Subject: Walking toy puppy for next year's range

Hello,

We sell electronic toys under our own brand and have them made under contract. We need an interactive robot puppy for children of five and up who want a dog and can't have one. We plan 100,000 a year.

It should stand, sit, stretch and walk forward on a table or hard floor. It should turn its head, move its ears and mouth, light its eyes and make sounds. It responds to stroking on the head and back, to a press on the chest and to a loud voice. The tail may simply wag along.

Standing, it must fit our shelf box: 300 mm long, 150 mm wide and 230 mm high inside, with ears and tail. With cells it should weigh no more than 700 g. It runs on three AA cells (4.5 V), which a parent changes. It stays indoors and dry.

Children will twist its legs, head and jaw while it is moving, and it has to carry on afterwards. A child will also lean on its back while it sits; allow 100 N. It must pass EN 71, ASTM F963 and IEC 62115, including the rule that the screws of a battery compartment stay with the toy.

The dog is white, with blue, grey and black areas. Last year's toy lost its colour at the edges, and that must not happen again.

Our maker is a plastics moulder with a hand assembly line, who buys in metalwork and circuit boards. He takes at most two side slides in a mould, and has neither a paint shop nor welding equipment.

We need an ex-works cost of 16 US dollars or less, without cells and packing. If a movement has to be simplified to get there, simplify it, but keep the sitting and stretching poses distinct.

Please send us your proposal with its weak points stated.

Regards,
Product manager, electronic toys

The designer's answer:

**What the child does to it**

1. **Load cases.** At an estimated 605 g the dog weighs 5.9 N. Sitting, its hind heels lie about 53 mm ahead of the hips and carry some four fifths of that, which asks 4.7 N x 0.053 m = 0.25 N m to rise, or 0.29 N m at the 700 g limit. With dragging paws I estimate 0.275 N m at 605 g and 0.275 x 700 / 605 = 0.32 N m at 700 g, to be tested. The shoulders' lever is only about 38 mm. A child's 100 N, taken wholly by the hind legs, swings them on to their forward limit, where the lever is about 60 mm: 6 N m. No toy motor should see that, so drive and stops need separate load paths.

**Four legs on two drives**

2. **One shaft and one motor for each pair.** Four leg motors would draw 4 x 1.2 = 4.8 A stalled from AA cells, and add two gear trains to a 16 dollar toy. One motor for all legs fails on the poses: sitting swings both pairs forward, while stretching sends the hind pair back. So shoulders and hips each get a 4 mm hexagon steel shaft, 91 mm apart. The shoulders swing from 15° back to 40° forward, the hips from 65° back to 60° forward.

3. **Spur gears.** Three 42:10 stages of module 0.5 and one 35:9 stage of module 0.7 give 288:1, or 9,000 / 288 = 31 rpm unloaded. At 66% efficiency and 35% of stall, each shaft is rated at 0.29 N m against the 0.275 needed. A worm drive at perhaps 40% would give only 0.18. The last mesh is coarser because it carries 0.5 N m / 12.25 mm = 41 N when the clutch slips.

4. **A clutch for twisted legs, stops for a leaning child.** A sprung, toothed clutch slips near 0.5 N m, 1.8 times the need. Beyond the range, a finger on each hub meets the end of a 2 mm torso rib at 10.4 mm radius. At 6 N m each of the two fingers takes 6 / 2 / 0.0104 = 290 N. Each hub has its own finger, so this load doesn't cross the shaft. A hollow potentiometer on each shaft still knows the angle after a slip.

5. **Walking without lifting a paw.** Paired legs can't step alternately, and plain feet would slide back as far as forward. Each paw therefore stands on a 12 mm soft roller with a ratchet tread. It rolls forward, and a pawl locks it when the paw pushes back.

**A heavy head on a short body**

6. **Cells low in the belly.** The head, about 145 g, hangs some 25 mm ahead of the fore rollers: 3.6 kg mm. Three 23 g cells 54 mm behind them give 3.7 kg mm. Cells in the head would reverse that.

7. **One head motor.** Separate motors for neck, jaw and each ear would cost three more drives. Here a 252:1 train turns one crank in 2.2 s. Its pin, 3.1 mm off centre, works in an arm 9 mm from the neck axis and swings the head 20° each way. A cam on the same shaft lifts three push rods by 3 mm, in turn, for ears and jaw. The price is that these movements always come in the same sequence.

8. **A neck that gives.** Four sprung fingers of the collar hold the neck post, which slips at about 0.17 N m (estimate, to be tested) and stops at 23°. At its shortest lever the stalled crank gives 0.23 / 0.0031 x 0.0059 = 0.44 N m, enough to set the post back. Seven wires pass through the post's 12 x 4.6 mm opening, plug included.

**Colour without paint, joints without welding**

9. **Every colour is its own moulding.** Crown, visor and back panels sit in 0.9 mm recesses and are cemented, ABS to ABS; the nose is screwed from inside. Copper foils under the grey crown and inside the left torso shell sense stroking through the plastic.

10. **Halves drawn sideways.** Torso, legs and tail part along their length, so their hollows need no slides. Five screws from the right close the torso. The gears have their own case, so both leg drives are built and tried on the bench.

**Cells changed by a parent**

11. **Bay and door.** The bay is 55 x 45.6 mm for cells of up to 14.5 x 50.5 mm. Contact tongues stand 1.06 mm from the wall between rails 1.4 mm high, so a reversed cell's flat end touches no contact. Two waisted M2.5 screws, held in the door by nylon washers, enter brass inserts.

12. **Supply.** Motors stalled together draw 2 x 1.2 + 0.38 = 2.8 A, within the 3 A slide switch and battery plug. A 1.5 A resettable fuse protects the wiring. The logic has its own rail behind a diode and 220 µF. At 25 mA the capacitor loses 1 V in 220 µF x 1 V / 25 mA = 9 ms, so the cells' dip at a motor's start must be measured and the capacitor sized to it.

**Making**

- Shells, panels, visor, nose, jaw, tail, ears, caps, collar, chest button and bezel, battery tray and door, light cups, rod retainer, gear cases and covers: moulded ABS, with walls of about 2 mm on the large shells. No mould has more than two slides; skull, lower head shell, jaw and hub cap use both.
- Gears, clutch discs, hubs, pawls, cam, push rods, neck post and arm: moulded acetal, which runs on steel and ABS without bushes.
- Eye lenses: moulded tinted polycarbonate. Rollers: moulded TPU.
- Ear hinges: die-cast zinc, as each ear hangs on 3 mm trunnions.
- Shafts: sawn from drawn hexagon bar and faced; the leg shafts are also drilled, tapped and grooved.
- Springs: coiled steel. Contacts: stamped phosphor bronze, nickel-plated.
- Bought: three 130-size motors, three potentiometers, 27 mm speaker, microphone, switches, connectors, copper foils, cell springs, pins, rings, washers, inserts and screws. Three FR4 boards are bought assembled.

**Assembly and service**

1. Load the leg gear case with pins, motors, gears, shafts and clutches; close it, then add springs, sensors and hubs.
2. Build the head gearbox with crank, cam, jaw rod, retainer and eye board.
3. Fit crown, visor with lenses, and nose to the skull.
4. Fit neck post, arm, jaw and gearbox to the lower head shell. Plug the leads and screw the skull on from below.
5. Push in the ear rods, then fit ears, caps and collar.
6. Build the battery tray, chest button and tail. Fit a back panel to each torso half, the foil in the left one, and speaker and microphone in the right one.
7. Screw the leg gearbox into the left torso half; slide in tray, main board, button, tail and head.
8. Plug every lead, then close the torso from the right.
9. Close each leg round its roller and pawl, screw it to its hub and snap in the cap.
10. Fit cells and door, and store the sensor readings at the stops.

For repair, the hub caps are prised out, the right legs come off and the right torso half follows.

**Check against the brief**

- Box 300 x 150 x 230 mm: met, at about 255 x 134 x 203 mm standing, with both ears out.
- Mass up to 700 g: met by estimate, at about 605 g.
- Three AA cells, 4.5 V: met.
- Distinct sitting and stretching: met by the two ranges. Rising: to be tested; the margin from 0.275 to 0.29 N m is thin, and at 700 g the 0.32 N m needed is more than the drive's rating, so the finished dog must stay under 0.29 / 0.275 x 605 = 638 g.
- Walking on hard floors: to be tested. It won't manage a deep rug and has no sense of balance.
- Head, ears, mouth, eyes, sound and response to touch and voice: to be tested; the head's movements come in a fixed sequence. The tail hangs free to swing 12° each way; whether the gait sets it wagging is to be tested.
- Twisted legs, head and jaw: to be tested. The clutches don't protect the leg stops: one gives way near 130 x 0.06 / 2 = 3.9 N m, or about 49 N on a paw 80 mm from its pivot, so the stronger stops asked for below must be worked out for a twisting child too. Nor does a clutch relieve two legs of a pair twisted against each other; the hubs' grip on the 4 mm shaft must be worked out for that.
- 100 N on the back: missed. I estimate that a pair of stops gives way at about 130 N. That is too little under a leaning child: ribs and hub fingers must meet over a larger face, worked out for twice the load. Thicker ribs alone don't cure it. Each hind leg's hexagon socket takes 3 N m on half of each flat, 2.3 x 6 mm at a mean lever of 1.15 mm: 3,000 / 1.15 / (6 x 2.3 x 6) = 32 MPa, and 63 MPa at twice the load, while ABS yields at about 45 MPa. So ribs, fingers, hexagon and socket must be worked out together, and a thicker hexagon needs a larger hub and bearing. Any sink marks from thicker ribs lie hidden behind the thighs. The model below still has the 2 mm ribs and the 8 mm hexagon, and can't be released with them.
- EN 71, ASTM F963, IEC 62115: to be tested; the door screws are captive.
- Lasting colour: met, as it runs through each piece.
- Two slides, no paint, no welding: met.
- 100,000 a year: not shown. Moulding suits the number, and nearly every shaped piece is moulded, but mould cavities and hours of hand assembly have to be worked out with the maker; hand assembly isn't costed.
- 16 dollars: not costed; bought parts, moulding and assembly must be priced before tools are ordered. Paired legs, one head motor, bearings moulded into the cases, and one design of hub, roller and pawl for all four legs serve it.
- Indoors and dry: met, but there are no seals against a spill.

design.py (build123d, millimetres) builds the pieces and their assembly, and ends with product, the parts list, where each made piece names the folder of its shop programs. Part 1 of 4:

FILE: design.py
"""Interactive robot puppy: moulded shells, two leg drives and one head drive, on three AA cells."""
import math
from collections import namedtuple
from functools import cache

from build123d import *


# Body frame: X forward, Y up, Z to the dog's right. Head frame: X forward, Y left, Z along the neck.
# Half shells lie with their seam on XY and are drawn from the mould along Z.

# A sculpted half body. Each control row is a rung across its outline:
# x0, y0, x1, y1, height, fullness (2 is an ellipse), pinch of the crown, skew of the crown.
# base: (x, z) points of a curved seam; side: -1 if it hangs below its seam.
Form = namedtuple("Form", "start rows end base side", defaults=((), 1))


def form(start, rows, end, base=(), side=1):
    return Form(start, tuple((*row, 0, 0)[:8] for row in rows), end, base, side)


def centred_form(rows, base, side=1):
    """A form that is symmetric about X, from rows of x, half width, height, fullness, pinch."""
    return form((rows[0][0], 0), [(x, w, x, -w, *rest) for x, w, *rest in rows], (rows[-1][0], 0), base, side)


# ---------------------------------------------------------------- moulding practice
WALL = 2.0
RIB = 1.2
FLOOR = 1.6
SKIN_DRAFT = 1.5
DRAFT = 0.6
SHUT_OFF = 3  # lean of the door's ends and the mouth's edges, where the mould's halves close on each other
CORNER_R, ROOT_R = 0.75, 0.6  # inside corners between walls, and the roots of bosses and ribs
EDGE_R = 0.3  # blunts a wall's end, or the lip of a hole that leaves a steep wall
LAP = 1.2  # tongue of a lapped seam
LAP_PLAY = 0.05
LINE_W, LINE_DEEP = 0.7, 0.3  # styling lines
INLAY_DEEP, INLAY_GAP, CEMENT = 0.9, 0.15, 0.08  # recess of a panel, its seam and its bond line
FOIL_T = 0.1
SEAT_PLAY = 0.1  # each side of a trapped board, plate or motor
LEAD_IN, FUNNEL, RAIL_GRIP = 0.4, 1.2, 2  # chamfer of a bore; mouth of a rail, and how far it holds a plate's edge

# 2.6 mm tapping screws
PILOT_D, CLEAR_D, WELL_D = 2.1, 2.9, 5.6
BOSS_D, WELL_BOSS_D = 5.2, 8.2
PILOT_DEEP = 7.0
SMALL_PILOT_D, SMALL_CLEAR_D, SMALL_BOSS_D = 1.75, 2.4, 4.6  # 2.2 mm tapping screws
PIN_D, PIN_PRESS = 2.0, 0.03  # ISO 2338 dowel pins

# ---------------------------------------------------------------- axes
SHOULDER, HIP = (2, 76.5), (-89, 73.5)
NECK, NECK_LEAN = (1, 116.5), 30
TAIL_ROOT, TAIL_LEAN = (-114.3, 101.5), 15
FORE_SWING, HIND_SWING = 36, 53
FORE_RANGE, HIND_RANGE, HIND_STANDING, STOP_MARGIN = (-15, 40), (-65, 60), -10, 2  # the controller halts so far short of a stop

# ---------------------------------------------------------------- legs, about their pivots
Leg = namedtuple("Leg", "outer inner pivot seam knee paw roller sole scoop crease")


def leg_forms(start, rows, end):
    """Outer and inner half from rows of: rung, outer height, inner height, outer fullness, inner fullness."""
    return [form(start, [(*r[:4], r[4 + k], r[6 + k]) for r in rows], end) for k in (0, 1)]


FORE = Leg(*leg_forms((1, 22.5), [
    (11.5, 21.5, -9, 21.5, 6, 6.5, 2.6, 2.8),
    (21.5, 10.5, -20, 11.5, 7.5, 7.5, 3.3, 3.5),
    (23.5, -5, -21, -4, 7.5, 7.5, 3.5, 3.5),
    (15, -18, -18.5, -18.5, 8, 7.5, 3.2, 3.2),
    (8, -24, -14, -27, 6, 6.5, 2.6, 2.7),
    (6, -35, -20, -33.5, 7, 6.5, 2.4, 2.4),
    (7, -46, -15.5, -48, 7.5, 7, 2.4, 2.4),
    (10.5, -53.5, -12, -61, 11, 9.5, 2.4, 2.4),
    (15.5, -55.5, -9.5, -76, 13.5, 12, 2.3, 2.3),
    (22, -58, 8, -80.5, 13.5, 12.5, 2.2, 2.2),
    (26, -63.5, 21, -77, 9, 8.5, 2.2, 2.2)], (25, -71)),
    pivot=SHOULDER, seam=42.5, knee=(-2.5, -19), paw=(5.5, -62.5), roller=(8, -75.1),
    sole=((-14, -73.5), (30, -65)),
    scoop=((11, -22), (4, -28), (-0.5, -38), (0, -48), (6, -54.5), (14, -55), (21, -52)),
    crease=((-21, -27.5), (-12, -26), (-4, -23.5), (5, -19.5), (12, -15)))
HIND = Leg(*leg_forms((3.5, 25.5), [
    (16.5, 24, -10.5, 24, 6, 6.5, 2.6, 2.8),
    (28, 11, -22.5, 12, 8, 7, 3.3, 3.5),
    (30.5, -8, -23.5, -5, 8, 7, 3.5, 3.5),
    (22, -26, -19.5, -17.5, 8.5, 7.5, 3.2, 3.2),
    (8, -35.5, -19, -25.5, 7, 8, 2.8, 2.8),
    (-0.5, -40.5, -28, -32.5, 8, 8.5, 2.5, 2.5),
    (-3, -48.5, -25.5, -49, 8.5, 9, 2.5, 2.5),
    (-1.5, -55, -21.5, -66.5, 10.5, 11, 2.4, 2.4),
    (4, -56.5, -19.5, -82, 12.5, 12.5, 2.3, 2.3),
    (10.5, -57, -1, -81.5, 12.5, 12.5, 2.2, 2.2),
    (14.5, -60.5, 11.5, -74, 8, 8, 2.2, 2.2)], (14.5, -66.5)),
    pivot=HIP, seam=44.5, knee=(-2, -22), paw=(-6.5, -64.5), roller=(-4, -76.6),
    sole=((-24, -79), (19, -63)),
    scoop=((6, -39.5), (-2, -40.5), (-8, -44), (-11, -51), (-9, -57.5), (-3, -60), (4, -57.5), (9, -53)),
    crease=((-24, -25), (-16, -24), (-8, -22.5), (0, -20.5)))
CAP_D, CAP_SEAT, CAP_RIM, CAP_RISE, CAP_WALL, CAP_RING_D = 27, 4.6, 7.3, 2.1, 1.7, 32.5
CAP_PLAY, SNAP_X, SNAP_W, SNAP_L, SNAP_BARB = 0.2, (11.75, 12.95), 4, 7, 0.4  # two snap legs hold each hub cap
PRESS, SOFT_PRESS = 0.06, 0.2  # interference of acetal on a hexagon, and of a soft roller on its pin
ROLLER_D, ROLLER_W, ROLLER_PLAY, ROLLER_PIN_L = 12, 6, 0.3, 12  # one-way roller, 1.9 proud of the sole when the dog stands
RATCHET_Z, RATCHET_DEEP, RATCHET_LAND = 24, 0.7, 4  # its tread is a ratchet; the land is in degrees
PAWL_AT, PAWL_TIP, PAWL_W, PAWL_L, PAWL_LIFT = (-8, 5.8), 100, 5.6, 11, 6  # pivot from the roller's axis, and the angle at which it catches
HUB_END, HUB_D, HUB_JOURNAL_END, HUB_KEY_AF, HUB_KEY_CUT = 44, 10, 34.6, 8, 0.6  # one corner of the key is cut off, so that a leg fits one way
HUB_FLANGE_D, HUB_FLANGE, HUB_NOSE_D, HUB_NOSE, HUB_LUGS = 12, (25.7, 27.2), 8.4, 23.5, 24.2
HUB_RIM_D, HUB_WINDOW = 18.2, 7.8  # a rim outside the clutch's prongs ties the hub's lugs together
HUB_FINGER, STOP_RIB = (4, 11.5, 29), (10, 2, 10.4)  # width, reach and top of a hub's finger; length, thickness and reach of a rib that stops it
SHAFT_AF, SHAFT_L, SHAFT_CHAMFER, SHAFT_GRIP, SHAFT_PRESSED = 4, 85, 0.4, 12, 6  # the rest of a hub's grip has draft
HUB_SCREW_D, HUB_SCREW_L, HUB_SCREW_PITCH, HUB_CLEAR_D, SHAFT_TAPPED, SHAFT_DRILLED = 2.5, 10, 0.45, 2.8, 6.5, 8.5  # M2.5 into each end of a leg shaft

# ---------------------------------------------------------------- torso
TORSO = form((-120.5, 84), [
    (-119, 102, -120, 66, 19, 2.4, 0, -0.13),
    (-107.5, 121, -108, 52, 34, 2.7, 0, -0.25),
    (-86.5, 127, -89.5, 48, 36, 2.8, 0, -0.3),
    (-66, 124.5, -68.5, 46, 34.5, 2.8, 0, -0.3),
    (-48, 122.5, -52.5, 44, 32, 2.8, 0, -0.28),
    (-34, 125, -38, 43, 32, 2.8, 0, -0.24),
    (-25.5, 137, -24, 42.5, 33, 2.9, 0, -0.2),
    (-1, 141, -5.5, 43, 33.5, 2.9, 0, -0.2),
    (16, 125, 17.5, 45.5, 33, 2.7, 0, -0.2),
    (33.5, 97, 34, 56.5, 22, 2.3, 0, -0.15)], (33, 76))
PAD_RISE = 0.7
SHOULDER_PAD = ((-16, 57), (-23, 66), (-26, 79), (-23, 92), (-13, 102), (1, 105.5), (13, 103), (21, 96), (26, 85), (26, 72), (20, 59), (10, 52.5), (-4, 52))
HIP_PAD = ((-61, 61), (-56.5, 71), (-56.5, 82), (-62, 95), (-76, 105.5), (-91, 108.5), (-104, 104.5), (-112.5, 95), (-116, 82), (-114, 69), (-105, 58), (-89, 54), (-73, 55))
BACK_NOTCH_D, BACK_PROUD, BACK_SEAM = 7.4, 0.4, 0.25  # the notch goes round the screw well at the nape
BACK_PEGS, BACK_PEG_D = (((-36, 107), 22.5), ((-84, 117), 16.5)), 2  # place and tip
BACK_TABS = ((-95, 122), (-46, 121.4))  # under the roof, they line up the seam
BACK_EDGE = ((-41, 132.5), (-33, 126), (-25, 120.5), (-18.5, 115.8), (-15.4, 111.5), (-17.5, 106.5), (-25, 102), (-36, 99.5), (-48, 100.5), (-61, 106), (-74, 111.5),
             (-87, 113.5), (-98, 112), (-107, 107), (-113, 99), (-116, 91), (-119, 87), (-127, 87), (-135, 105), (-115, 135), (-70, 142))
FLANK_LINE = ((-61, 55), (-55, 58.5), (-52, 65), (-49.5, 72), (-42, 74), (-33.5, 72.5), (-29.5, 66), (-25.5, 58), (-19, 54))
TORSO_SCREWS = ((-27.5, 122), (-105.3, 97.3), (23, 92.3), (20.5, 55.5), (-99, 55.6))
SPEAKER_AT, SPEAKER_RINGS = (-43.5, 86.5), ((3.8, 1.0), (7.2, 1.5), (11.3, 2.0))  # radius and hole of each ring of eight
SPEAKER_D, SPEAKER_FACE, SPEAKER_T = 27, 25.8, 4.6
MIC_AT, MIC_HOLE_D, MIC_D, MIC_FACE = (-25.5, 72), 2.0, 6, 28.6
JOURNAL_PLAY = 0.25
SWITCH_AT, SWITCH_BODY, SWITCH_KNOB, SWITCH_TRAVEL, SWITCH_PITCH = (4, 47.6), (12.7, 6.4, 6.6), (3.9, 5), 2.2, 4.7  # SS-12D10 slide switch in the belly
BUTTON_Y, BEZEL_D, BUTTON_D, BEZEL_FRONT, BEZEL_BACK, BUTTON_TOP = 73.5, 28, 20, 34.6, 25.4, 36.6
BEZEL_LINE_D = 23.5
BEZEL_EAR, BEZEL_SCREW, BUTTON_FLANGE = (6, 18.5, 1.5), 15.8, (22.6, 29.6, 31.1)
BUTTON_GAP, BUTTON_STROKE = 0.35, 1.1  # it stands clear of its switch, and its skirt lands on the board over the rails
BUTTON_SPRING, BUTTON_SEAT = (0.3, 4.6, 7, 14.5), 34.4
BUTTON_BOARD, BUTTON_BOARD_X, BOARD_T, BUTTON_PADS = (42, 18), 20, 1.6, ((-1.25, 6.5), (1.25, 6.5))
TACT_BODY, TACT_H, TACT_TRAVEL = (6, 3.5), 5, 1  # 6 x 6 x 5 tactile switch with a rubber dome, which makes at half its travel
MAIN_BOARD, MAIN_BOARD_AT = (76, 32), (-56, 5, 107.5)  # X forward, Y left, Z up
BACK_FOIL = ((-76, -52), (2, 14))  # inside the left shell
# Headers about their row of pins: pitch, length past the end pins, depth, height, how far the plug stands out, and whether it enters from the side
Header = namedtuple("Header", "pitch ends depth high plug sideways")
JST_XH, JST_PH, PICOBLADE = Header(2.5, 2.45, (-9.2, 2.3), 6.1, 2.5, True), Header(2, 1.95, (-6.25, 1.35), 4.8, 2, True), Header(1.25, 1.5, (-1.15, 2.05), 4.2, 1.5, False)
# Sockets: header, ways, place and turn. No two on a board are alike; all are reached from the right before the torso is closed
SOCKETS = {**{name: (header, ways, (x, -MAIN_BOARD[1] / 2 - header.depth[0]), 0)
              for name, header, ways, x in (("Sound", JST_PH, 4, -16), ("Battery", JST_XH, 2, -4), ("Legs", JST_PH, 10, 12), ("Button", JST_PH, 2, 27))},
           "Back foil": (PICOBLADE, 2, (-29, -10), 0), "Head": (PICOBLADE, 7, (33.5, -5), 90)}
EYE_SOCKETS = {"Neck": (PICOBLADE, 7, (1.6, 0), 90), "Head drive": (PICOBLADE, 5, (-2.9, 0), 90), "Crown foil": (PICOBLADE, 2, (3.8, 9), 90)}
WIRE_D, WIRE_BEND = 1.0, 3.3

# Battery bay for three IEC LR6 (AA) cells, 14.5 x 50.5 at most
CELL_L, CELL_D, CELL_PITCH, CELL_AT, CELL_SADDLE = 50.3, 14.3, 15, (-44.3, 62.5), 14
BAY_L, BAY_W, BAY_RIM, BAY_ROOF, BAY_WALL = 55, 45.6, 57.5, 70.1, 1.5
TRAY_X, TRAY_W = (-83, -6), 49.2
DOOR_X, DOOR_W, DOOR_GAP, DOOR_SCREWS, DOOR_MEET = (-82, -7), 45, 0.2, (-77.5, -11.5), 51.1
DOOR_SCREW_D, DOOR_SCREW_L, DOOR_SCREW_WAIST, INSERT_D, INSERT_L = 2.5, 10, (1.8, 6.2), 3.5, 4  # a screw backs out 4.2 in the door, and its thread is 3.8 long
DOOR_WASHER_D, DOOR_WASHER_BORE, DOOR_WASHER_T = 5, 2, 0.4  # pushed over the thread on to the waist, it keeps the screw in the door
INSERT_AT = DOOR_MEET - FLOOR + DOOR_SCREW_WAIST[1]
CONTACT_T, CONTACT_H, CONTACT_W, CONTACT_TAB, CONTACT_BARB = 0.4, 13.2, 10, (3, 3.2), (9, 1.6, 0.3)  # barb: place, length, height
TONGUE_W, TONGUE_ROOT, TONGUE_L, TONGUE_ANGLE, TONGUE_R, TONGUE_SLOT = 4, 4.2, 1.6, 22, 0.8, 0.6
RAIL_H = 1.4  # higher than a tongue, so the flat end of a reversed cell makes no contact
CELL_SPRING = (0.6, 7.6, 4.6)  # wire, base, tip

# ---------------------------------------------------------------- gearing
Teeth = namedtuple("Teeth", "module count shift")
PINION, LEG_WHEEL, HEAD_WHEEL, HEAD_OUTPUT = Teeth(0.5, 10, 0.35), Teeth(0.5, 42, -0.35), Teeth(0.5, 38, -0.35), Teeth(0.5, 46, -0.35)
LEG_PINION, LEG_OUTPUT = Teeth(0.7, 9, 0.45), Teeth(0.7, 35, -0.45)
BACKLASH, GEAR_PLAY = 0.1, 0.15  # off the wheels' teeth; across the output journals
# Wheel and pinion of each mesh, from the output back to the motor: 288:1 for the legs, 252:1 for the head
LEG_MESHES, HEAD_MESHES = ((LEG_OUTPUT, LEG_PINION), *[(LEG_WHEEL, PINION)] * 3), ((HEAD_OUTPUT, PINION), *[(HEAD_WHEEL, PINION)] * 3)
WHEEL_W, LAST_WHEEL_W, GEAR_L, GEAR_STEP, END_PLAY = 2.5, 3, 7.5, 3, 0.5
OUTPUT_Z, CRANK_GEAR_Z = (10, 16), (9.5, 14)
CASE_WALL, TIP_ROOM, PIN_BOSS_D, PIN_FOOT, DOWEL = 1.5, 0.75, 4, -1.75, (2.4, 3.5)
GEAR_POST_D, GEAR_POST_ROOT_R = 3.8, 0.4  # the post under a gear, which the next wheel's teeth pass
PIN_PLAY, SHRINK_SLOT = 0.12, 0.3  # room of a gear pin in the cover; how much longer than wide a slot is
MOTOR_D, MOTOR_FLATS, MOTOR_L, MOTOR_NOSE_D, MOTOR_SHAFT_L, MOTOR_EDGE_R, CRADLE_H = 20, 15, 25, 6, 9.5, 0.8, 8  # 130 motor
MOTOR_STOP = CASE_WALL + MOTOR_L + 2.3  # a post of the shell keeps each motor in its cradle
PINION_Z = (0.3, 4.3)
SLEEVE_D, SLEEVE_END, SLEEVE_TOOTH = 7.5, -4, (1.6, 1.2)
CLUTCH_D, CLUTCH_Z, CLUTCH_T, DOGS, DOG_H, DOG_RAMP = 16, 14, 2.2, 8, 1.0, 52  # greased, it slips near 0.5 N m
PRONG_X, PRONG_W, PRONG_END = (6.35, 7.5), 4.4, 26  # the clutch disc drives the right hub at its rim, where it slides freely under load
CLUTCH_SPRING = (1.2, 11, 2.5, 13.8)  # wire, outside, active coils, free length
CLIP_D, CLIP_T, CLIP_GROOVE, CLIP_AT = 7, 0.6, (3.2, 0.65), SLEEVE_END - 0.2  # DIN 6799 ring: it takes the clutch spring's thrust back into the shaft
SENSOR_D, SENSOR_T, SENSOR_ROTOR_D, SENSOR_SEAT = 14, 4.6, 7, -8  # hollow-shaft potentiometer
SENSOR_EAR, SENSOR_EAR_TURN, SENSOR_EAR_T, HEAD_SENSOR_TURN = 11.7, -45, 1.6, -90


def polar(r, angle, centre=(0, 0)):
    return centre[0] + r * math.cos(math.radians(angle)), centre[1] + r * math.sin(math.radians(angle))


def train(meshes, output, *headings):
    """Centres of a gear train from its output back to its motor."""
    centres = [output]
    for (wheel, pinion), heading in zip(meshes, headings):
        centres.append(polar(wheel.module * (wheel.count + pinion.count) / 2, heading, centres[-1]))
    return tuple(centres)


Gearbox = namedtuple("Gearbox", "meshes trains deep motor_turn screws dowels ears")
FORE_TRAIN, HIND_TRAIN = train(LEG_MESHES, SHOULDER, 95, 197, 163, 219), train(LEG_MESHES, HIP, 92, -3, 16, -39)
LEG_BOX = Gearbox(LEG_MESHES, (FORE_TRAIN, HIND_TRAIN), OUTPUT_Z[1] + END_PLAY, 90, screws=((-44.2, 96.5), (-8, 63.8), (-68, 77.4), (13.8, 87.3), (-102.6, 82.2)),
                  dowels=((-13.4, 102.1), (-104.9, 74.5)), ears=((13.7, 62.9), (-106, 66.5)))

# ---------------------------------------------------------------- head, in the head frame
HEAD_SEAM = ((-41, 53), (-7, 40), (28, 34), (62, 45))
# x, half width, then height, fullness and pinch of the upper shell, then depth and fullness of the lower
HEAD_ROWS = ((-40, 14.5, 9, 2.2, 0, 17, 2.1), (-28.5, 31.5, 31, 2.3, -0.06, 30, 2.1), (-11.5, 38.5, 46.5, 2.4, -0.08, 35.5, 2),
             (4, 40, 53.5, 2.4, -0.06, 31.5, 2), (19, 39, 51, 2.3, 0, 24, 2), (32.5, 37, 41, 2.3, 0.08, 21, 2.1),
             (44, 31, 33.5, 2.4, 0.04, 16, 2.2), (53.5, 25, 36.5, 2.6, 0, 13, 2.3), (61, 13, 26, 2.5, 0.03, 10, 2.3), (62, 6, 13, 2.4, 0.05, 6, 2.3))
SKULL = centred_form([row[:5] for row in HEAD_ROWS], HEAD_SEAM)
THROAT = centred_form([(*row[:2], *row[5:]) for row in HEAD_ROWS], HEAD_SEAM, -1)
MOUTH = ((33, 33.2), (64, 39.8))
JAW = centred_form(((0, 22, 10, 2.2), (16, 38.5, 19, 2.2), (32, 37.5, 19, 2.2), (45, 32.5, 16, 2), (56, 24, 9.5, 2), (64, 11, 3.5, 2)), MOUTH, -1)
JAW_ROOM = centred_form(((4, 20, 9, 2.3), (18, 34, 17, 2.4), (32, 33, 17, 2.4), (43, 27, 14.5, 2.3), (51.5, 20, 9.5, 2.2), (57, 8.5, 5, 2.1)), MOUTH, -1)
# Left halves of the panels' edges on the skull, from the centre line round to the centre line
VISOR_EDGE = ((20.5, 0, 83), (18.5, 9.5, 83), (14.5, 19, 81.5), (12.5, 25.5, 77.5), (14, 30, 71), (18, 32.5, 64.5), (25, 33, 59), (33, 30.5, 57),
              (39.5, 26, 59.5), (42, 21.5, 63.5), (41.5, 16, 68), (41, 8.5, 71), (41, 0, 71.5))
CROWN_EDGE = ((11, 0, 87), (9.5, 8, 87), (5, 15, 86.5), (-3, 19.5, 84.5), (-13, 21, 81.5), (-23, 20, 74.5), (-30, 16, 68.5), (-34, 9, 64.5), (-35.5, 0, 63.5))
NOSE_EDGE = ((49.5, 0, 73.5), (49.5, 6, 73), (50, 11.5, 71.5), (52, 14.5, 69.5), (56, 14, 67), (59, 9.5, 64), (61, 0, 62.5))
EYE_EDGE = ((21, 15.5, 79.5), (19.5, 20.5, 77.5), (21, 25, 73), (24.5, 27.5, 67.5), (29.5, 27.5, 64), (35.5, 23.5, 65), (37.5, 18.5, 68), (35, 13.5, 71.5), (30, 11, 75.5), (24.5, 12, 78.5))
VISOR_APEX, CROWN_APEX, NOSE_APEX = (27, 0, 30), (-10, 0, 20), (49, 0, 52)  # the panels' edges lean toward these points
VISOR_TILT, CROWN_TILT, NOSE_TILT = 25, -10, 15  # each panel is drawn so far forward of the neck axis
VISOR_PROUD, CROWN_PROUD, LENS_PROUD, NOSE_PROUD = 0.3, 0.4, 1.1, 0.7
NOSE_SWELL = ((56.5, 0, 70), (6, 11, 6), 1.7)  # centre, reach, height
NOSE_BOSS, NOSE_FLOOR = (53, 0, 69), 1.7  # a screw from inside holds the nose
LENS_FLANGE, LENS_DEEP = 1.3, 1.9  # it lies behind the visor
HEAD_SCREWS, HEAD_MEET = ((-21, 23), (-21, -23), (7, 28), (7, -28)), 56
THROAT_FRONT, THROAT_NECK_D, THROAT_FLOOR, THROAT_LINE = 32.3, 49, 4, (22, (12.8, 30))
JAW_PIN, JAW_PIN_L, JAW_PIN_HEAD, JAW_RING_D, CHEEK = (27.7, 26.4), 11, (3, 0.8), 4, 34
JAW_ARM, JAW_RIM = (25, 27.4), (1.6, 3.2)
JAW_SPRING_AT, JAW_SPRING = (17, 26.2), (0.3, 4.4, 9, 20)
COLLAR_ROWS = ((0, 34.3, 30.0), (2.5, 34.8, 30.4), (5, 34.1, 29.9), (7.3, 32.3, 28.8), (9, 29.5, 27.3))  # level, half length, half width
POST_D, POST_BORE, POST_TOP, POST_FLANGE_D, POST_SCREWS = 20, 15, 17, 27, ((-1, 6.9), (-1, -6.9))
WIRE_WAY_X, WIRE_WAY = 3.2, (12, 4.6)  # the neck lead's plug passes through it
# Four fingers of the collar hold the post by its grooves. A forced head turns the post at about 0.17 N m, until its lugs meet the collar;
# the same lugs push the post back into its grooves at the crank's next turn
DETENTS, DETENT_ROOT, DETENT_FINGER, NECK_STOP, NECK_LUG = 4, 8.9, (10.5, 12.1), 23, (5, (20.3, 24.2))
ARM_D, ARM_T, COLLAR_PEG_X, COLLAR_BORE = 27, 2.6, 22, 36
CRANK_X, CRANK_THROW, CRANK_PIN_D, CRANK_DRUM_D = -9, 3.1, 4.5, 11  # turns the head 20 degrees each way
HEAD_CASE_Z = 43.1  # underside of the head gearbox's top plate
HEAD_TRAIN = train(HEAD_MESHES, (CRANK_X, 0), 60, -20, -60, -110)
HEAD_BOX = Gearbox(HEAD_MESHES, (HEAD_TRAIN,), CRANK_GEAR_Z[1] + END_PLAY, 0, screws=((-17.5, 13.2), (-3, -15), (23, 10.5)),
                   dowels=((11, 21), (-22.5, -6.5)), ears=((-14, -18.5), (-10.5, 25)))
HEAD_REST, HEAD_REST_D = (23.5, 8.5), 3  # the gearbox is screwed down at its rear, and its front wall stands on this post of the throat shell
ROD_Z, ROD_D, ROD_L, EGG_R, EGG_LIFT, EGG_W = 55, 4, 41.5, 5.5, 3, 4.5
EGG_GATE, GATE_POCKET = 3.3, (9, 0.5)  # the scar of the cam's gate turns at this radius, in a pocket of the retainer
ROD_WAIST_D, ROD_WAIST, ROD_BARB = 2.6, (9.5, 15.5), 0.85  # a barb of the retainer drops into each rod's waist
BARB_ARM, BARB_BEND = (7.5, 22), 4  # what bends of the retainer as a rod goes in, and how far
ROD_GUIDES, CRANK_SHAFT_L, CRANK_GRIP = (12, 27), 42, 7
RETAINER_SCREWS = (polar(SENSOR_EAR, SENSOR_EAR_TURN + HEAD_SENSOR_TURN, (CRANK_X, 0)), (4, 8))  # the first holds the sensor too
EYE_BOARD, EYE_BOARD_AT, LED_Y, EYE_SCREWS = (12, 46), (28, 59.5), 18, ((-1.5, 8.5), (-1.5, -8.5))

# ---------------------------------------------------------------- ears, about their hinges: X down, Y forward, Z out
EAR_HINGE = (23, 182.5, 44)  # in the body frame
EAR = form((-12.5, 0.5), [
    (-13, 8, -13, -6, 7, 2.5), (-7.5, 13, -7, -12.5, 10.5, 2.6), (9.5, 16.5, 9, -13.5, 10, 2.6), (26, 17, 22, -16, 9, 2.6),
    (38, 18, 33.5, -26, 9.5, 2.6), (53, 16, 51.5, -22.5, 9.5, 2.6), (61.5, 6, 62, -10.5, 6.5, 2.5)], (61.5, -3), ((-13.5, -10.2), (22.5, 0), (61.5, 3.6)))
EAR_PANEL = ((20, -2), (21, -9), (26.5, -12.5), (33.5, -17), (42.5, -17), (50, -11), (52.5, -1), (48.5, 7), (37.5, 10.5), (26.5, 10.5), (21, 7))
EAR_PANEL_INNER, EAR_RIBS = 1.8, (-3, 0, 3)
EAR_CAP_D, EAR_CAP_AT, EAR_CAP_TILT, EAR_CAP_DEEP, EAR_CAP_T, EAR_RING_D = 16.5, 4.6, 19, 2.6, 1.5, 20.5
STUB_D, STUB_END = 14, 38.3
HINGE_BAR, HINGE_STEM, HINGE_SEAT = (3, 12), (4.6, 7.4, 9.5), 0.9  # a screw runs down the stem
EAR_PEGS, EAR_PEG_D, EAR_PEG_END = ((5.6, 2.6), (5.6, -2.6)), 2, -0.8

# ---------------------------------------------------------------- tail
TAIL = form((-106, 101), [
    (-106, 109.5, -106, 93, 6, 2.3), (-117, 112, -114.5, 92, 8.5, 2.3), (-126.5, 104.5, -119.5, 87, 9, 2.3), (-132.5, 92, -119.5, 78, 9, 2.3),
    (-136.5, 74.5, -121, 65, 8.5, 2.3), (-142.5, 57, -127, 49, 6.5, 2.3), (-150.5, 49, -142.5, 40, 5, 2.3), (-158.5, 46, -156, 37.5, 5, 2.3),
    (-164.5, 47, -163.5, 41, 3.5, 2.2)], (-165, 44.5))
TAIL_ROOM = form((-108, 101), [
    (-108, 107.5, -108, 95, 4.2, 2.3), (-116.5, 109.8, -115, 94.5, 6.5, 2.3), (-124.7, 103.3, -120.5, 90, 7, 2.3), (-130.5, 91, -122, 80, 7, 2.3), (-134.5, 74, -125, 66, 6.5, 2.3),
    (-140, 56.5, -129, 51, 4.5, 2.3), (-149, 47, -143, 42, 3.2, 2.2), (-158, 44, -157, 39.5, 3, 2.1)], (-159, 42))
TAIL_SCREW, TAIL_SCREW_SEAT, TAIL_PEGS = (-140, 50), 2.1, ((-126.5, 86), (-121.5, 101))
TAIL_TIP_LINE = ((-150, 52.5), (-147, 51), (-142.5, 52), (-138, 55), (-133, 59), (-125.5, 63.5))
TAIL_GAP, TAIL_WALL, TAIL_JOURNAL_D, TAIL_BORE, TAIL_FLANGE = 0.4, 3, 10, 5, (15, 2.3)
TAIL_KEY, TAIL_WAG = (12, 3), 12  # reach and half width of the finger that stops it

# ---------------------------------------------------------------- frames, in the body frame unless they say otherwise
NECK_SIDE = Pos(*NECK) * Rot(0, 0, -NECK_LEAN)  # Y along the neck, Z to the right
HEAD_FRAME = NECK_SIDE * Rot(-90, 0, 0)
TAIL_FRAME = Pos(*TAIL_ROOT) * Rot(0, 0, -TAIL_LEAN)
UPRIGHT = Rot(-90, 0, 0)  # Z up, Y left
HEAD_CASE_FRAME = Pos(0, 0, HEAD_CASE_Z) * Rot(180, 0, 0)  # in the head frame
EAR_CAP_FRAME = Pos(0, 0, EAR_CAP_AT) * Rot(0, -EAR_CAP_TILT, 0)  # in the ear's frame


def ear_frame(side):
    """side: 1 is the dog's right."""
    return Pos(*EAR_HINGE[:2], side * EAR_HINGE[2]) * Rot(0, 0, -90)


# ================================================================ sculpted bodies
def polynomial(points, x):
    return sum(z * math.prod((x - u) / (a - u) for u, _ in points if u != a) for a, z in points)


@cache
def rung(shape, s):
    """The row at s on a cubic B-spline guided by the control rows, which closes round both tips."""
    first, last = shape.rows[0], shape.rows[-1]
    tip = lambda at, row: (*at, *at, 0, *row[5:7], 0)
    back = lambda row: (*row[2:4], *row[:2], -row[4], *row[5:])
    rows = (back(first), tip(shape.start, first), *shape.rows, tip(shape.end, last), back(last))
    k = min(int(s), len(rows) - 4)
    t = s - k
    weights = ((1 - t) ** 3, 3 * t**3 - 6 * t * t + 4, -3 * t**3 + 3 * t * t + 3 * t + 1, t**3)
    return [sum(w * v for w, v in zip(weights, column)) / 6 for column in zip(*rows[k:k + 4])]


def spot(shape, s, t):
    """The point of a form on rung s, at the angle t from one rim (0) over the crown to the other (pi)."""
    x0, y0, x1, y1, height, full, pinch, skew = rung(shape, s)
    size = (abs(math.cos(t)) ** full + abs(math.sin(t)) ** full) ** (-1 / full)
    up = math.sin(t) * size
    lean = skew * abs(up) ** (full + 0.2 if skew * math.cos(t) > 0 else 2)  # no overhang on the side that it leans to
    across = (math.cos(t) * size * (1 - pinch * up * up) + lean + 1) / 2
    x = x1 + (x0 - x1) * across
    return x, y1 + (y0 - y1) * across, polynomial(shape.base, x) + shape.side * height * up


def facing(shape, s, t, step=1e-3):
    along = [b - a for a, b in zip(spot(shape, s - step, t), spot(shape, s + step, t))]
    over = [b - a for a, b in zip(spot(shape, s, t - step), spot(shape, s, t + step))]
    normal = [along[i - 2] * over[i - 1] - along[i - 1] * over[i - 2] for i in range(3)]
    return [v / math.hypot(*normal) for v in normal]


def drafted_spot(shape, s, t, inset):
    """The same point, with draft, and so far under the surface."""
    sign = math.copysign(1, facing(shape, 2, math.pi / 2)[2] * shape.side)
    x, y, z = spot(shape, s, t)
    nx, ny, nz = (sign * v for v in facing(shape, s, t))
    sink = inset + math.tan(math.radians(SKIN_DRAFT)) * shape.side * (z - polynomial(shape.base, x))
    return Vector(x - nx * sink, y - ny * sink, z - nz * inset)


def net(shape, inset, steps=4, columns=29, skirt=0.6):
    """Points over the whole form and a straight skirt below its rim, laid so that no row shrinks to a tip."""
    last = len(shape.rows) + 1
    rows = []
    for i in range(last * steps + 1):
        near = min(i / steps, last - i / steps)
        fade = max(1 - near / 2, 0) ** 3
        place = (lambda s: s) if i / steps <= last / 2 else (lambda s: last - s)
        rows.append([])
        for j in range(columns):
            t = -skirt + (math.pi + 2 * skirt) * j / (columns - 1)
            a = near * math.cos(t) + 0.5 * fade * (1 - 2 * j / (columns - 1))
            b = near * math.sin(t) - 0.9 * fade
            s = math.hypot(a, b)
            if b >= 0:
                rows[-1].append(drafted_spot(shape, place(max(s, 0.01)), math.atan2(b, a), inset))
                continue
            on_rim = max(s - min(max(2 - s, 0), 1) * (s - abs(a)), 0.01)
            rim_at, above = (drafted_spot(shape, place(on_rim), turn if a >= 0 else math.pi - turn, inset) for turn in (0, 0.01))
            rows[-1].append(rim_at + (above - rim_at) * (b / on_rim / 0.01))
    return rows


@cache
def beyond(shape, lift=0.0, reach=100):
    """All that lies on the form's side of its seam, from so far above the seam."""
    xs, ys = [v for r in shape.rows for v in r[0:4:2]], [v for r in shape.rows for v in r[1:4:2]]
    x0, x1, y0, y1 = min(xs) - 24, max(xs) + 24, min(ys) - 24, max(ys) + 24
    level = lambda x: Vector(x, y0, polynomial(shape.base, x) + shape.side * lift)
    seam = Edge.make_spline([level(x0 + (x1 - x0) * k / 16) for k in range(17)]) if len(shape.base) > 2 else Edge.make_line(level(x0), level(x1))
    far = level((x0 + x1) / 2).Z + shape.side * reach
    corners = [level(x1), Vector(x1, y0, far), Vector(x0, y0, far), level(x0)]
    return Solid.extrude(Face(Wire([seam, *(Edge.make_line(a, b) for a, b in zip(corners, corners[1:]))])), (0, y1 - y0, 0))


@cache
def skin(shape, inset=0.0, past=0.0, swell=None):
    """The form as a solid: so far under its surface, and so far past its seam. swell: centre, reach and height of a dome on it."""
    points = net(shape, inset)
    if swell:
        centre, reach, height = swell
        rise = lambda p: height * math.exp(-sum(((v - c) / r) ** 2 for v, c, r in zip(p, centre, reach)))
        points = [[p + (q - p) * rise(p) for p, q in zip(*pair)] for pair in zip(points, net(shape, inset - 1))]
    surface = Face.make_surface_from_array_of_points(points, tol=0.01, min_deg=3, max_deg=3)
    halves = beyond(shape, -past).split(surface, keep=Keep.ALL)
    return min(halves, key=lambda solid: solid.volume)


def room(shape):
    return skin(shape, WALL, LAP + 0.1)


def rim(shape, inset):
    """The form's outline at its seam, so far in."""
    last = len(shape.rows) + 1
    stations = [(k + 0.5) / 3 for k in range(last * 3)]
    return offset_points([spot(shape, s, 0)[:2] for s in stations] + [spot(shape, s, math.pi)[:2] for s in reversed(stations)], -inset)


# ================================================================ plain features
def offset_points(points, grow):
    """A closed run of points, moved outward."""
    turn = math.copysign(1, sum(a[0] * b[1] - a[1] * b[0] for a, b in zip(points, [*points[1:], points[0]])))
    moved = []
    for k, here in enumerate(points):
        before, at, after = Vector(points[k - 1]), Vector(here), Vector(points[(k + 1) % len(points)])
        way = ((at - before).normalized() * (after - at).length + (after - at).normalized() * (at - before).length).normalized()
        moved.append((at.X + turn * grow * way.Y, at.Y - turn * grow * way.X))
    return moved


def loop(points, z=0.0):
    return Wire([Edge.make_spline([Vector(x, y, z) for x, y in points], periodic=True)])


def prism(points, z0, z1):
    """A smooth closed outline, extruded along Z."""
    return Solid.extrude(Face(loop(points, z0)), (0, 0, z1 - z0))


def stripe(points, z0, z1, width=LINE_W):
    """A narrow band along an open curve, extruded along Z."""
    path = Edge.make_spline([Vector(x, y, z0) for x, y in points])
    stations = [k / (2 * len(points)) for k in range(2 * len(points) + 1)]
    left, right = ([path @ u + (path % u).cross(Vector(0, 0, way * width / 2)) for u in stations] for way in (1, -1))
    curve = Edge.make_spline if len(points) > 2 else lambda p: Edge.make_line(p[0], p[-1])
    ends = [Edge.make_line(left[k], right[k]) for k in (0, -1)]
    return Solid.extrude(Face(Wire([curve(left), ends[1], curve(right), ends[0]])), (0, 0, z1 - z0))


def peg(at, d, tip, root, draft=DRAFT):
    """A round boss or core pin along Z: d across at its tip, and wider toward its root."""
    base = Plane((*at, tip), x_dir=(1, 0, 0), z_dir=(0, 0, root - tip))
    grow = abs(root - tip) * math.tan(math.radians(draft))
    return Solid.make_cone(d / 2, d / 2 + grow, abs(root - tip), base) if draft else Solid.make_cylinder(d / 2, abs(root - tip), base)


def pilot(at, mouth, bottom, d=PILOT_D):
    """The hole of a tapping screw."""
    return Solid.make_cone(d / 2 + 0.02, d / 2 + 0.02 - abs(bottom - mouth) * 0.0092, abs(bottom - mouth), Plane((*at, mouth), x_dir=(1, 0, 0), z_dir=(0, 0, bottom - mouth)))


def lead_in(at, d, mouth, way, size=LEAD_IN):
    """The chamfer of a bore that runs from its mouth along Z (way 1) or against it (-1)."""
    return Solid.make_cone(d / 2 + size, d / 2 - 0.1, size + 0.1, Plane((*at, mouth), x_dir=(1, 0, 0), z_dir=(0, 0, way)))


def well(at, floor, mouth, hole=CLEAR_D):
    """A screw's well: it passes a floor that starts at this level, and its head sinks in from the mouth."""
    way = math.copysign(1, mouth - floor)
    return peg(at, WELL_D, floor + way * FLOOR, mouth) + peg(at, hole, floor - way * 0.01, floor + way * (FLOOR + 1), 0)


def block(x, y, tip, root, draft=DRAFT):
    """A rib or pocket along Z over the spans x and y at its tip, and wider toward its root."""
    grow = abs(root - tip) * math.tan(math.radians(draft))
    if not draft:
        return Solid.make_box(abs(x[1] - x[0]), abs(y[1] - y[0]), abs(root - tip), Plane((min(x), min(y), min(tip, root))))
    frame = lambda z, g: Wire.make_polygon([(min(x) - g, min(y) - g, z), (max(x) + g, min(y) - g, z), (max(x) + g, max(y) + g, z), (min(x) - g, max(y) + g, z)])
    return Solid.make_loft([frame(tip, 0), frame(root, grow)], ruled=True)


def boss(at, d, tip, floor, root_r=ROOT_R):
    """A round boss with a rounded root, on a flat floor."""
    way, r = math.copysign(1, tip - floor), d / 2 + abs(tip - floor) * math.tan(math.radians(DRAFT))
    with BuildPart() as post:
        with BuildSketch(Plane.XZ) as section:
            Polygon((0, tip), (d / 2, tip), (r, floor), (r + root_r, floor), (r + root_r, floor - way / 2), (0, floor - way / 2), align=None)
            fillet(section.vertices().sort_by_distance((r, floor))[0], root_r)
        revolve(axis=Axis.Z)
    return Pos(*at) * post.solid()


def slot_peg(at, d, run, turn, tip, root, draft=DRAFT):
    """A core pin that is longer by run in the direction turn; without a run it is round."""
    if not run:
        return peg(at, d, tip, root, draft)
    with BuildPart() as pin:
        with BuildSketch(Plane((*at, root), x_dir=(*polar(1, turn), 0), z_dir=(0, 0, tip - root))):
            SlotCenterToCenter(run, d + 2 * abs(root - tip) * math.tan(math.radians(draft)))
        extrude(amount=abs(root - tip), taper=draft)
    return pin.solid()


def rounded(solid, level, radius):
    """The solid with its edges at this level rounded."""
    return solid.fillet(radius, solid.edges().filter_by_position(Axis.Z, level - 0.01, level + 0.01))


def inside_corners(part, level):
    return part.edges().filter_by_position(Axis.Z, level - 0.01, level + 0.01).filter_by(lambda edge: edge.is_interior)


def sculpted_wall(part):
    return part.faces().filter_by(GeomType.BSPLINE).sort_by(SortBy.AREA)[-1]


def roots(part):
    """The edges at which bosses, ribs and holes meet a part's sculpted wall."""
    return [edge for wire in sculpted_wall(part).inner_wires() for edge in wire.edges()]


def tapered(outline, tip, root, draft=DRAFT):
    """A body along Z. outline(grow) gives its corners, so much wider than at the tip."""
    levels = (tip, 0), (root, abs(root - tip) * math.tan(math.radians(draft)))
    return Solid.make_loft([Wire.make_polygon([(x, y, z) for x, y in outline(grow)]) for z, grow in levels], ruled=True)


def span(centre, size):
    return centre - size / 2, centre + size / 2


def ring(at, d, z0, z1, width=LINE_W):
    return peg(at, d + width, z0, z1, 0) - peg(at, d - width, z0, z1, 0)


def double_d(d, flats, tip, root, draft=0.0):
    """A round bar along Z with two flats that face Y."""
    return peg((0, 0), d, tip, root, draft) & block(span(0, 2 * d), span(0, flats), tip, root, draft)


def hexagon(af, z0, z1):
    corners = [(af / math.sqrt(3) * math.cos(k * math.pi / 3), af / math.sqrt(3) * math.sin(k * math.pi / 3), z0) for k in range(6)]
    return Solid.extrude(Face(Wire.make_polygon(corners)), (0, 0, z1 - z0))


def pressed_bore(mouth, start, end):
    """For a hexagon shaft: round from the mouth, then through a lead-in to the hexagon that grips."""
    way, round_d = math.copysign(1, end - mouth), 4.7
    return peg((0, 0), round_d, start, mouth).fuse(hexagon(SHAFT_AF - PRESS, start, end), lead_in((0, 0), round_d - 0.8, start, way), lead_in((0, 0), round_d, mouth, way))


def turned(*profile):
    """A body of revolution about Z, from (radius, z) corners."""
    return Solid.revolve(Face(Wire.make_polygon([(r, 0, z) for r, z in profile])), 360, Axis.Z)


def engraving(shape, *bands):
    """Styling lines: what the bands hold of a thin layer under the form's surface."""
    return [solid for band in bands for solid in (band - skin(shape, LINE_DEEP, LAP)).solids()]


def tongue(shape):
    return prism(rim(shape, WALL / 2 + LAP_PLAY), -LAP, 0)


def rebate(shape):
    return prism(rim(shape, WALL / 2 - LAP_PLAY), -1, LAP + 0.1)


def other_hand(part, plane=Plane.XY):
    with BuildPart() as mirrored:
        add(part.mirror(plane))
    return mirrored.part


# ================================================================ legs
def hub_meet(leg):
    """How far inside the seam the two shells meet under the hub screw."""
    return leg.seam - HUB_END - 1.5


def hub_key(af, tip, root):
    """A drafted hexagon, with its upper corner cut off."""
    def outline(grow):
        r = (af + 2 * grow) / math.sqrt(3)
        cut = [(way * HUB_KEY_CUT * math.sqrt(3), r - HUB_KEY_CUT) for way in (1, -1)]
        return cut + [polar(r, 90 + 60 * k) for k in range(1, 6)]
    return tapered(outline, tip, root)


def roller_window(leg):
    x, y = leg.roller
    return block(span(x, ROLLER_D + 2 * ROLLER_PLAY), (y - 7, y + 3.5), -2, ROLLER_W / 2 + ROLLER_PLAY, 0)


def paw_bearings(leg):
    """Bosses for the roller's pin and the pawl's trunnions, and their holes."""
    face, bore = ROLLER_W / 2 + ROLLER_PLAY, PIN_D + 0.2
    axes = (leg.roller, 6.4, ROLLER_PIN_L), (pawl_pivot(leg), 4.8, PAWL_L)
    holes = [cut for at, _, length in axes for cut in (peg(at, bore, face, length / 2 + 0.3, 0), lead_in(at, bore, face, 1))]
    return [peg(at, d, face, 15) for at, d, _ in axes], holes


def pawl_pivot(leg):
    return leg.roller[0] + PAWL_AT[0], leg.roller[1] + PAWL_AT[1]


def both_ends(solid):
    return [solid, solid.mirror(Plane.YZ)]


def snap_slots():
    """Where the hub cap's legs pass through the floor of its seat."""
    return both_ends(block((SNAP_X[0] - SNAP_BARB - 0.2, SNAP_X[1] + 0.02), span(0, SNAP_W + 0.5), CAP_SEAT + 0.5, CAP_SEAT - SNAP_L - 1, 0.5))

@cache
def outer_leg_shell(leg):
    bosses, bearings = paw_bearings(leg)
    with BuildPart() as hollow:
        add(room(leg.outer))
        add([peg((0, 0), CAP_D + 3, CAP_SEAT - FLOOR, 10), peg(leg.knee, BOSS_D, -LAP, 10), peg(leg.paw, BOSS_D, 0, 15), *bosses], mode=Mode.SUBTRACT)
    with BuildPart() as shell:
        add([skin(leg.outer), tongue(leg.outer)])
        add(hollow.part, mode=Mode.SUBTRACT)
        add([peg((0, 0), WELL_BOSS_D, -hub_meet(leg), CAP_SEAT - 1), *both_ends(block((SNAP_X[1], SNAP_X[1] + RIB), span(0, SNAP_W), CAP_SEAT - SNAP_L, CAP_SEAT - 1))])
        add(snap_slots(), mode=Mode.SUBTRACT)
        add([peg((0, 0), CAP_D, CAP_SEAT, 10, 0), peg((0, 0), CAP_D + 0.1, CAP_SEAT + 2, 10, SKIN_DRAFT), well((0, 0), -hub_meet(leg), CAP_SEAT + 1, HUB_CLEAR_D)], mode=Mode.SUBTRACT)
        add([pilot(leg.knee, -LAP, PILOT_DEEP - LAP), pilot(leg.paw, 0, PILOT_DEEP + 2), roller_window(leg), *bearings], mode=Mode.SUBTRACT)
        add(engraving(leg.outer, ring((0, 0), CAP_RING_D, 0, 15), stripe(leg.sole, -0.5, 15), stripe(leg.scoop, -0.5, 15), stripe(leg.crease, -0.5, 15)), mode=Mode.SUBTRACT)
    return shell.part


@cache
def inner_leg_shell(leg):
    bosses, bearings = paw_bearings(leg)
    socket_boss, face = peg((0, 0), HUB_KEY_AF + 5, hub_meet(leg), 6), leg.inner.rows[2][4]
    with BuildPart() as hollow:
        add(room(leg.inner))
        add([socket_boss, peg(leg.knee, WELL_BOSS_D, LAP, 10), peg(leg.paw, WELL_BOSS_D, 0, 15)], mode=Mode.SUBTRACT)
        fillet(roots(hollow), CORNER_R)
        add(bosses, mode=Mode.SUBTRACT)
    with BuildPart() as shell:
        add(skin(leg.inner))
        add(hollow.part, mode=Mode.SUBTRACT)
        add(rebate(leg.inner) - peg((0, 0), 14, -2, 3, 0) - peg(leg.knee, 10, -2, 3, 0) - peg(leg.paw, 9.2, -2, 3, 0), mode=Mode.SUBTRACT)
        add(socket_boss)
        add([hub_key(HUB_KEY_AF, hub_meet(leg) + 1.5, 10), lead_in((0, 0), HUB_KEY_AF + 0.2, face + 0.3, -1, 0.7), peg((0, 0), HUB_CLEAR_D, -4, 6, 0)], mode=Mode.SUBTRACT)
        add([well(leg.knee, LAP, 10), well(leg.paw, 0, 15), roller_window(leg), *bearings], mode=Mode.SUBTRACT)
        add(engraving(leg.inner, stripe(leg.sole, -0.5, 15)), mode=Mode.SUBTRACT)
    return shell.part


def make_right_fore_outer():
    return outer_leg_shell(FORE)


def make_left_fore_outer():
    return other_hand(outer_leg_shell(FORE))


def make_left_fore_inner():
    return inner_leg_shell(FORE)


def make_right_fore_inner():
    return other_hand(inner_leg_shell(FORE))


def make_right_hind_outer():
    return outer_leg_shell(HIND)


def make_left_hind_outer():
    return other_hand(outer_leg_shell(HIND))


def make_left_hind_inner():
    return inner_leg_shell(HIND)


def make_right_hind_inner():
    return other_hand(inner_leg_shell(HIND))


def make_hub_cap():
    """Pushed in by thumb, and prised out with a blade."""
    r, rim_z, (inner, outer), catch = (CAP_D - CAP_PLAY) / 2, CAP_RIM - CAP_SEAT, SNAP_X, -SNAP_L - 0.05
    with BuildPart() as snap:
        with BuildSketch(Plane.XZ):
            Polygon((inner, 0.2), (inner + 0.09, catch - 1.5), (outer - 0.15, catch - 1.5), (outer + SNAP_BARB, catch - 0.4),
                    (outer + SNAP_BARB, catch - 0.2), (outer, catch), (outer, 0.2), align=None)
        extrude(amount=SNAP_W, both=True)
        add(block((0, r), span(0, SNAP_W - 0.2), catch - 2, 1), mode=Mode.INTERSECT)
    with BuildPart() as cap:
        with BuildSketch(Plane.XZ):
            with BuildLine():
                Polyline((r - CAP_WALL, rim_z - 1.3), (r - CAP_WALL, 0), (r - 0.3, 0), (r, 0.3), (r, rim_z))
                TangentArc((0, rim_z + CAP_RISE), (r, rim_z), tangent=(1, 0))
                Line((0, rim_z + CAP_RISE), (0, rim_z + CAP_RISE - CAP_WALL))
                TangentArc((0, rim_z + CAP_RISE - CAP_WALL), (r - CAP_WALL, rim_z - 1.3), tangent=(1, 0))
            make_face()
        revolve(axis=Axis.Z)
        add(both_ends(snap.solid()))
    return cap.part


def make_leg_hub():
    """Pressed on the shaft's end in a jig that lines up both fingers; the screw draws the leg tight on its key. It runs in the torso, and the clutch's prongs lie between its lugs."""
    r, (finger_w, reach, finger_top) = HUB_D / 2, HUB_FINGER
    with BuildPart() as hub:
        with BuildSketch(Plane.XY.offset(HUB_LUGS)):
            Circle(HUB_RIM_D / 2)
            Rectangle(finger_w, reach, align=(Align.CENTER, Align.MAX))
            Circle(HUB_FLANGE_D / 2 - 0.2, mode=Mode.SUBTRACT)
            with PolarLocations(HUB_WINDOW / 2, 4, start_angle=45):
                Rectangle(HUB_WINDOW, PRONG_W + 0.15, mode=Mode.SUBTRACT)
        extrude(amount=HUB_FLANGE[1] - HUB_LUGS)
        add(block(span(0, finger_w), (-reach, -HUB_WINDOW), finger_top, HUB_FLANGE[1], 0))
        add(turned((0, HUB_NOSE), (HUB_NOSE_D / 2 - 0.3, HUB_NOSE), (HUB_NOSE_D / 2, HUB_NOSE + 0.3), (HUB_NOSE_D / 2, HUB_FLANGE[0]), (HUB_FLANGE_D / 2, HUB_FLANGE[0]),
                   (HUB_FLANGE_D / 2, HUB_FLANGE[1]), (r + 0.04, HUB_FLANGE[1]), (r - 0.04, HUB_JOURNAL_END - 0.4), (r - 0.16, HUB_JOURNAL_END), (0, HUB_JOURNAL_END)))
        add(hub_key(HUB_KEY_AF + PRESS, HUB_END, HUB_JOURNAL_END))
        chamfer(hub.edges().group_by(Axis.Z)[-1], LEAD_IN)
        add([pressed_bore(HUB_NOSE, SHAFT_L / 2 - SHAFT_GRIP, SHAFT_L / 2), peg((0, 0), HUB_CLEAR_D, SHAFT_L / 2, HUB_END)], mode=Mode.SUBTRACT)
        corners = lambda grow: [polar((SHAFT_AF - PRESS + 2 * grow) / math.sqrt(3), 60 * k) for k in range(6)]
        add(tapered(corners, SHAFT_L / 2 - SHAFT_PRESSED, SHAFT_L / 2 - SHAFT_GRIP - 0.5), mode=Mode.SUBTRACT)
    return hub.part


def make_roller():
    """It rolls forward under the pawl, and locks against it when the paw pushes back."""
    tip, root, pitch = ROLLER_D / 2, ROLLER_D / 2 - RATCHET_DEEP, 360 / RATCHET_Z
    tooth = (root, 0), (tip, pitch - RATCHET_LAND), (tip, pitch)
    with BuildPart() as roller:
        with BuildSketch():
            Polygon(*(polar(r, PAWL_TIP + k * pitch + angle) for k in range(RATCHET_Z) for r, angle in tooth), align=None)
        extrude(amount=ROLLER_W / 2, both=True)
        add([peg((0, 0), PIN_D - SOFT_PRESS, -ROLLER_W, ROLLER_W, 0), *(lead_in((0, 0), PIN_D - SOFT_PRESS, -way * ROLLER_W / 2, way) for way in (1, -1))], mode=Mode.SUBTRACT)
    return roller.part


def make_pawl():
    """About the roller's axis. It lies on the teeth by its weight; its pivot stands outside their path, so that the load draws it in."""
    (x, y), root = PAWL_AT, ROLLER_D / 2 - RATCHET_DEEP
    with BuildPart() as pawl:
        with BuildSketch():
            Polygon(polar(root + 0.04, PAWL_TIP + 0.5), polar(root + 1.5, PAWL_TIP + 0.5), (x, y + 1.1), (x, y - 0.7), polar(ROLLER_D / 2 + 0.1, PAWL_TIP + 10), align=None)
            with Locations(PAWL_AT):
                Circle(1.7)
        extrude(amount=PAWL_W / 2, both=True)
        with Locations(PAWL_AT):
            Cylinder(PIN_D / 2, PAWL_L)
        chamfer(pawl.edges().group_by(Axis.Z)[0] + pawl.edges().group_by(Axis.Z)[-1], 0.3)
    return pawl.part


# ================================================================ torso
def rail(thick, mouth, floor):
    """A channel from the side wall for the edge of a plate that ends at x = 0, and its slot with a funnel."""
    half = thick / 2 + SEAT_PLAY
    slot = lambda grow: [(-RAIL_GRIP - 1, -half - grow), (SEAT_PLAY + grow, -half - grow), (SEAT_PLAY + grow, half + grow), (-RAIL_GRIP - 1, half + grow)]
    with BuildPart() as channel:
        with BuildSketch(Plane.XY.offset(mouth)):
            with Locations((-RAIL_GRIP, 0)):
                RectangleRounded(RAIL_GRIP + FUNNEL + 0.6, 2 * half + 2 * FUNNEL + 1, EDGE_R, align=(Align.MIN, Align.CENTER))
        extrude(amount=40 - mouth, taper=-DRAFT)
    return channel.solid(), tapered(slot, floor + SEAT_PLAY, mouth) + tapered(slot, mouth + 1.5 * FUNNEL, mouth, math.degrees(math.atan(1 / 1.5)))


def torso_rails(right):
    """The left shell's long rails hold the main board, the tray and the chest button upright; the right shell's funnels find them."""
    (x, y, level), (long, wide) = MAIN_BOARD_AT, MAIN_BOARD
    board_edge, tray_edge = wide / 2 + (-y if right else y), TRAY_W / 2
    rails = []
    for turn, board_x, tray_x, button_y in zip((180, 0), span(x, long), TRAY_X, span(BUTTON_Y, BUTTON_BOARD[1])):
        rails += [(Pos(board_x, level + BOARD_T / 2) * Rot(0, 0, turn), rail(BOARD_T, board_edge - 4 if right else 1, board_edge)),
                  (Pos(tray_x, BAY_RIM + BAY_WALL / 2) * Rot(0, 0, turn), rail(BAY_WALL, tray_edge - 4 if right else 6, tray_edge)),
                  (Pos(BUTTON_BOARD_X + BOARD_T / 2, button_y) * Rot(0, 0, turn + 90), rail(BOARD_T, 9.5, BUTTON_BOARD[0] / 2))]
    return [(place * channel, place * slot) for place, (channel, slot) in rails]


def leg_stops(axis, swing):
    """A rib at each end of a hub's swing. The finger meets it end on, so that it takes the load along its length."""
    (long, thick, reach), (finger_w, _, finger_top), tip = STOP_RIB, HUB_FINGER, HUB_LUGS + 0.2
    middle = (finger_w + long) / 2 + (finger_top - tip) * math.tan(math.radians(DRAFT))
    with BuildPart() as ribs:
        with BuildSketch(Plane.XY.offset(tip)):
            with Locations([Pos(*axis) * Rot(0, 0, angle) * Pos(way * middle, -reach) for angle, way in zip(swing, (-1, 1))]):
                RectangleRounded(long, thick, EDGE_R)
        extrude(amount=40 - tip, taper=-DRAFT)
    return ribs.solids()


def tail_stop():
    """A rib behind the rump that stiffens it, and that the tail's finger meets."""
    (reach, half), x = TAIL_KEY, (TAIL_WALL - 0.5, TAIL_WALL + TAIL_FLANGE[1])
    return TAIL_FRAME * (block(x, (-reach, 2 - reach), 2, 30) - Rot(-TAIL_WAG, 0, 0) * block((0, 10), (-20, 0), -10, half, 0))


def door_outline(grow, top, start):
    """Half of the battery door, seen from below: its ends lean, so that it is longest at the torso's seam."""
    side, (rear, front) = DOOR_W / 2 + grow, DOOR_X
    lean = (side - start) * math.tan(math.radians(SHUT_OFF))
    corners = (rear - grow, side), (front + grow, side), (front + grow + lean, start), (rear - grow - lean, start)
    return Solid.extrude(Face(Wire.make_polygon([(x, 34, z) for x, z in corners])), (0, top - 34, 0))


def torso_openings(grow=0.0):
    """What passes through the seam: neck post, collar pegs, tail, chest button, battery door and switch knob."""
    along_neck, along_tail, more = NECK_SIDE * Rot(-90, 0, 0), TAIL_FRAME * Rot(0, 90, 0), 2 * grow
    return [along_neck * peg((0, 0), POST_D + 0.3 + more, -4, 6, 0), *(along_neck * peg((x, 0), 3.2 + more, -4, 6, 0) for x in (COLLAR_PEG_X, -COLLAR_PEG_X)),
            along_tail * peg((0, 0), TAIL_JOURNAL_D + 0.3 + more, -6, TAIL_WALL + 1, 0),
            Pos(0, BUTTON_Y) * Rot(0, 90, 0) * peg((0, 0), BEZEL_D + 0.3 + more, BEZEL_BACK - 0.2, 42, 0),
            door_outline(DOOR_GAP + grow, BAY_RIM - 2.3, -2),
            block(span(SWITCH_AT[0], SWITCH_KNOB[0] + SWITCH_TRAVEL + 0.5 + more), (38, SWITCH_AT[1] - 0.5), -1, SWITCH_KNOB[0] / 2 + 0.25 + grow, 0)]


def torso_flats(inset):
    """The neck's deck and the tail's seat, as what is cut from the skin there; both lean for draft."""
    lean = Rot(DRAFT, 0, 0)
    return [NECK_SIDE * Pos(0, -inset) * lean * block((-39, 50), (0, 40), -5, 50, 0),
            TAIL_FRAME * Pos(inset * TAIL_WALL / WALL, 0) * Rot(0, 0, 90) * lean * block((-30, 30), (0, 20), -5, 50, 0)]


def speaker_well():
    """The room between the speaker's seat and its grille."""
    with BuildPart() as well_room:
        add(room(TORSO) & peg(SPEAKER_AT, SPEAKER_D - 2.4, 41, 20, 1))
        fillet(sculpted_wall(well_room).edges(), ROOT_R)
    return well_room.part


@cache
def back_recess():
    return prism(offset_points(BACK_EDGE, INLAY_GAP), -1, 45) - skin(TORSO, INLAY_DEEP, LAP)
